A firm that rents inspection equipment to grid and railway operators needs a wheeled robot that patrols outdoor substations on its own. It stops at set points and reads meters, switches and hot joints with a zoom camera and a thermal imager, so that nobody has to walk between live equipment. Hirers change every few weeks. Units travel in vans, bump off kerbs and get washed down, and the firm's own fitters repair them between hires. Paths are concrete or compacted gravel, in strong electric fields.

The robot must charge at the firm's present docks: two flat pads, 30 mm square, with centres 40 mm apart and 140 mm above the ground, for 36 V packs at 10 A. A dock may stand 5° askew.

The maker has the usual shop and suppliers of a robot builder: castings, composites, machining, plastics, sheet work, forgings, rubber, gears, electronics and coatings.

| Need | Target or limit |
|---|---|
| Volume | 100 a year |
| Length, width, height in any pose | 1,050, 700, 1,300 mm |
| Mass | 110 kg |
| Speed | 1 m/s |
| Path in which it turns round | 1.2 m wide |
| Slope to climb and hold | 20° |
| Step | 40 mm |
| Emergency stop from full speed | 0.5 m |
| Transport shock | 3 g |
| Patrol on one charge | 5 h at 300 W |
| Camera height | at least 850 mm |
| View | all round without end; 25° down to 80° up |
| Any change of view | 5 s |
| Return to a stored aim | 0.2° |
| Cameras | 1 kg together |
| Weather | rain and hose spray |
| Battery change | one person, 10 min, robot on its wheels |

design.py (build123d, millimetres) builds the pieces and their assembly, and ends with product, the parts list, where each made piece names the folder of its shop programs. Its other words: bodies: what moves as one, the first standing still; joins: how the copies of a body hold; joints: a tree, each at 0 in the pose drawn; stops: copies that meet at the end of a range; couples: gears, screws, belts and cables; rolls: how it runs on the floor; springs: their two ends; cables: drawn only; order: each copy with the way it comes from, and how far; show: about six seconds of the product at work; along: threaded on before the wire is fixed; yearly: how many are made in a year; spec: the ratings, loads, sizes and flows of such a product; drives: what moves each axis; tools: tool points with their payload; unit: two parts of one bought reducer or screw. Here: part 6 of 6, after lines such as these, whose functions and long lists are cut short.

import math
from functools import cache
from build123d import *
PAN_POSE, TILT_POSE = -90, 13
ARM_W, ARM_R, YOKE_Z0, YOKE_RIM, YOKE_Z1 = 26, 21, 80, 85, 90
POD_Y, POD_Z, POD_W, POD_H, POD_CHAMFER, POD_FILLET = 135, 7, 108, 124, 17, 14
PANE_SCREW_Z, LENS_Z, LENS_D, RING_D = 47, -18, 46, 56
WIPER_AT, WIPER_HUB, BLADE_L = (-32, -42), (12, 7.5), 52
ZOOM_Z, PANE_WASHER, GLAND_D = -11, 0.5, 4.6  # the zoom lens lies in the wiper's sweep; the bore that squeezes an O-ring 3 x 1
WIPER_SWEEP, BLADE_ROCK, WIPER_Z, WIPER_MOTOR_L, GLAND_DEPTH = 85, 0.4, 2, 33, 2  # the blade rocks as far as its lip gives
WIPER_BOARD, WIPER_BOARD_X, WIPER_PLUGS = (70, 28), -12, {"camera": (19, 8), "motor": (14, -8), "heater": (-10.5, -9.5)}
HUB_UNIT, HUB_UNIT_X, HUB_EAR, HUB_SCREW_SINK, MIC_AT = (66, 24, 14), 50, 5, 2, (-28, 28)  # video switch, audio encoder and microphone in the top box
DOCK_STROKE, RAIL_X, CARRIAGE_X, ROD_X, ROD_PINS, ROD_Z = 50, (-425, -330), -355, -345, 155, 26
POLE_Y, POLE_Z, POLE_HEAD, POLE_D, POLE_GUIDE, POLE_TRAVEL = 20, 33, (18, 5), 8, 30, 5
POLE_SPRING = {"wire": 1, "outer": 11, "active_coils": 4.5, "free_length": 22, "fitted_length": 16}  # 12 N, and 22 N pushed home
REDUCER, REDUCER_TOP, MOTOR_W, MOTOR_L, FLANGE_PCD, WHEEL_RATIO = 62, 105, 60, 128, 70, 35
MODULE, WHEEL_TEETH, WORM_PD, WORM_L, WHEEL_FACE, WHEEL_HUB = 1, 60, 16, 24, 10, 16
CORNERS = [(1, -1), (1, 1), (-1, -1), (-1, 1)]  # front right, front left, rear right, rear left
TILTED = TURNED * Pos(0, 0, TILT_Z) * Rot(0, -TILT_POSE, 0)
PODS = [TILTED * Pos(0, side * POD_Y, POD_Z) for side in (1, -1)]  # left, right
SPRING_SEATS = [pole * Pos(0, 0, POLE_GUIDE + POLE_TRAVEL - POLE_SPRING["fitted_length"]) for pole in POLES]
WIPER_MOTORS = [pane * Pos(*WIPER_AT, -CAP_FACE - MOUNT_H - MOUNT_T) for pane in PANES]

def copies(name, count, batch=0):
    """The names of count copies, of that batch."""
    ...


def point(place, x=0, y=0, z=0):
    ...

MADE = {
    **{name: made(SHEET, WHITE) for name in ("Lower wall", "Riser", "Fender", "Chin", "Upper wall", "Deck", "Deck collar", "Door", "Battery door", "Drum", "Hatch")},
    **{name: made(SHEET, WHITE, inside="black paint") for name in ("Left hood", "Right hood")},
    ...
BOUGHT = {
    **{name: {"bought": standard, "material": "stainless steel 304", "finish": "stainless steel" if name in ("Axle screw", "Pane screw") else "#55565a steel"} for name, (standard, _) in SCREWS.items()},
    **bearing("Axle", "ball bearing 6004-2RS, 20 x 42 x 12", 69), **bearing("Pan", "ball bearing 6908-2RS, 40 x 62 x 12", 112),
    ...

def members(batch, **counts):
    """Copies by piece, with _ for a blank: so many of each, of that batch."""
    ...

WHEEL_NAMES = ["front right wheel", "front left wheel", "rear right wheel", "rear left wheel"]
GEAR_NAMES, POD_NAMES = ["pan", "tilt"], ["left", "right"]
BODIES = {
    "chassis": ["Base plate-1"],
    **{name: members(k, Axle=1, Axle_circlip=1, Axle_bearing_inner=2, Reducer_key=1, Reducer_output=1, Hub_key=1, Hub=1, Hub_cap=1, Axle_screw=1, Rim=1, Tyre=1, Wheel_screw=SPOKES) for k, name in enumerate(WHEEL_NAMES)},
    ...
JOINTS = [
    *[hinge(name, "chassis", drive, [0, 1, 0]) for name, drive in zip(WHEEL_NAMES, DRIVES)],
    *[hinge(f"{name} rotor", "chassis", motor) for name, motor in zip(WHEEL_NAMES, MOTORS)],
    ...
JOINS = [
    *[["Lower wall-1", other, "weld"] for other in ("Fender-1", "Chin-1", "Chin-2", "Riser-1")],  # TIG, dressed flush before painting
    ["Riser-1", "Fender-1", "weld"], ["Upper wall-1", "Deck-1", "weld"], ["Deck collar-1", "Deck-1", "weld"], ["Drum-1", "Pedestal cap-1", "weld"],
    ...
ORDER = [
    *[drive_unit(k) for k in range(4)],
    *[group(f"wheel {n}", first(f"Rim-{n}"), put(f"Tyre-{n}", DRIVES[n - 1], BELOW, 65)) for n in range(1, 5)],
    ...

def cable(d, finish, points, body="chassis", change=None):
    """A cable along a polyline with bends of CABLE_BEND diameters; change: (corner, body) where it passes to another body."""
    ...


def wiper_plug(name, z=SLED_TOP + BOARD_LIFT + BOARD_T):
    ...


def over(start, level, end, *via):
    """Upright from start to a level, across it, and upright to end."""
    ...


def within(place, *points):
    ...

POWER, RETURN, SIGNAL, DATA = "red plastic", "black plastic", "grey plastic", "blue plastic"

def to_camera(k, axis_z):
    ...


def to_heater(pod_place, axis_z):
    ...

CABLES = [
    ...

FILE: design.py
    *[cable(4, DATA, to_camera(k, axis_z), "tilt") for k, axis_z in enumerate((LENS_Z, ZOOM_Z))],
    *[cable(3, SIGNAL, within(place, (34, WIPER_PLUGS["camera"][1], -12), wiper_plug("camera", -12), wiper_plug("camera")), "tilt") for place in PODS],
    *[cable(4, RETURN, within(place, wiper_plug("motor"), wiper_plug("motor", -4), (24, WIPER_AT[0], -4), (45, WIPER_AT[0], -4), (72, *WIPER_AT)) + [point(motor, z=-WIPER_MOTOR_L)], "tilt") for place, motor in zip(PODS, WIPER_MOTORS)],
    *[cable(2, POWER, to_heater(place, axis_z), "tilt") for place, axis_z in zip(PODS, (LENS_Z, ZOOM_Z))],
    cable(3, DATA, within(TILTED, *over((HUB_UNIT_X, -7, YOKE_Z1 + 22), 123, (-HUB_UNIT_X, -7, YOKE_Z1 + 22))), "tilt"),
    cable(2, SIGNAL, within(TILTED, *over((*MIC_AT, YOKE_Z1 + 2.7), 122, (-HUB_UNIT_X, 14, YOKE_Z1 + 22))), "tilt"),
]

product = {
    "name": "Substation inspection robot",
    "yearly": 100,
    "pieces": {**{name: {"folder": name.lower().replace(" ", "_"), **entry} for name, entry in MADE.items()}, **BOUGHT},
    "bodies": BODIES,
    "joins": JOINS,
    "joints": JOINTS,
    "couples": [
        *[{"follows": f"{name} rotor", "drive": name, "ratio": WHEEL_RATIO * CORNERS[k][1], "between": members(k, Reducer_input=1, Reducer_output=1), "unit": True} for k, name in enumerate(WHEEL_NAMES)],
        *[{"follows": f"{name} worm", "drive": name, "ratio": WHEEL_TEETH, "between": members(k, Worm=1, Worm_wheel=1)} for k, name in enumerate(GEAR_NAMES)],
        *[{"follows": f"{name} motor", "drive": f"{name} worm", "between": members(k, Motor_pulley=1, Worm_pulley=1), "belt": f"Belt-{k + 1}"} for k, name in enumerate(GEAR_NAMES)],
    ],
    "drives": [
        *[{"joint": name, "by": members(k, Wheel_motor_stator=1, Wheel_motor_rotor=1), "rated": 20, "peak": 45, "speed": 514, "brake": True} for k, name in enumerate(WHEEL_NAMES)],  # 0.64 N m x 35 x 0.9; the peak is the reducer's
        *[{"joint": name, "by": members(k, Stepper=1, Stepper_shaft=1), "rated": 6, "peak": 12, "speed": (60, 30)[k]} for k, name in enumerate(GEAR_NAMES)],  # 0.14 N m at speed, 0.28 from rest, x 120 x 0.36; the worm locks itself
        *[{"joint": f"{name} wiper", "by": members(k, Wiper_motor=1, Wiper_shaft=1), "rated": 0.06, "peak": 0.2, "speed": 180} for k, name in enumerate(POD_NAMES)],
        {"joint": "charging slide", "by": ["Push rod case-1", "Push rod-1"], "rated": 100, "peak": 150, "speed": 10},
    ],
    "stops": [
        *[{"joint": f"{name} wiper", "at": 0, "between": members(k, Wiper_dog=1, Front_cap=1)} for k, name in enumerate(POD_NAMES)],
        *[{"joint": f"{name} pole", "at": end, "between": [f"{piece}-{k + 1}", "Dock carrier-1"]} for k, name in enumerate(POD_NAMES) for end, piece in ((0, "Pole washer"), (POLE_TRAVEL, "Dock pole"))],
    ],
    "springs": [{"copy": f"Pole spring-{k + 1}", "from": ["charging slide", point(seat)], "to": [f"{POD_NAMES[k]} pole", point(seat, z=POLE_SPRING["fitted_length"])]} for k, seat in enumerate(SPRING_SEATS)],
    "tools": [{"on": "Yoke-1", "at": point(TILTED, 60, 0, POD_Z), "payload_kg": 1}],
    "rolls": {"along": [1, 0, 0], "wheels": [[name, f"Tyre-{k + 1}"] for k, name in enumerate(WHEEL_NAMES)]},
    "cables": CABLES,
    "order": ORDER,
    "show": [
        {"move": {"roll": 600, "pan": 90, "tilt": -TILT_POSE}, "seconds": 2},
        {"move": {"pan": 200, "tilt": 55}, "seconds": 2.3},
        {"move": {"left wiper": WIPER_SWEEP, "right wiper": WIPER_SWEEP}, "seconds": 0.5},
        {"move": {"left wiper": 0, "right wiper": 0}, "seconds": 0.5},
        {"move": {"pan": 100, "tilt": -30}, "seconds": 2.8},
        {"move": {"roll": 0, "pan": 0, "tilt": 0, "charging slide": DOCK_STROKE}, "seconds": 2},
    ],
    "spec": {"grams": 80000, "volts": 36, "watts": 300, "run_hours": 5, "hot": dict.fromkeys(copies("Window heater", 2), 45)},
}
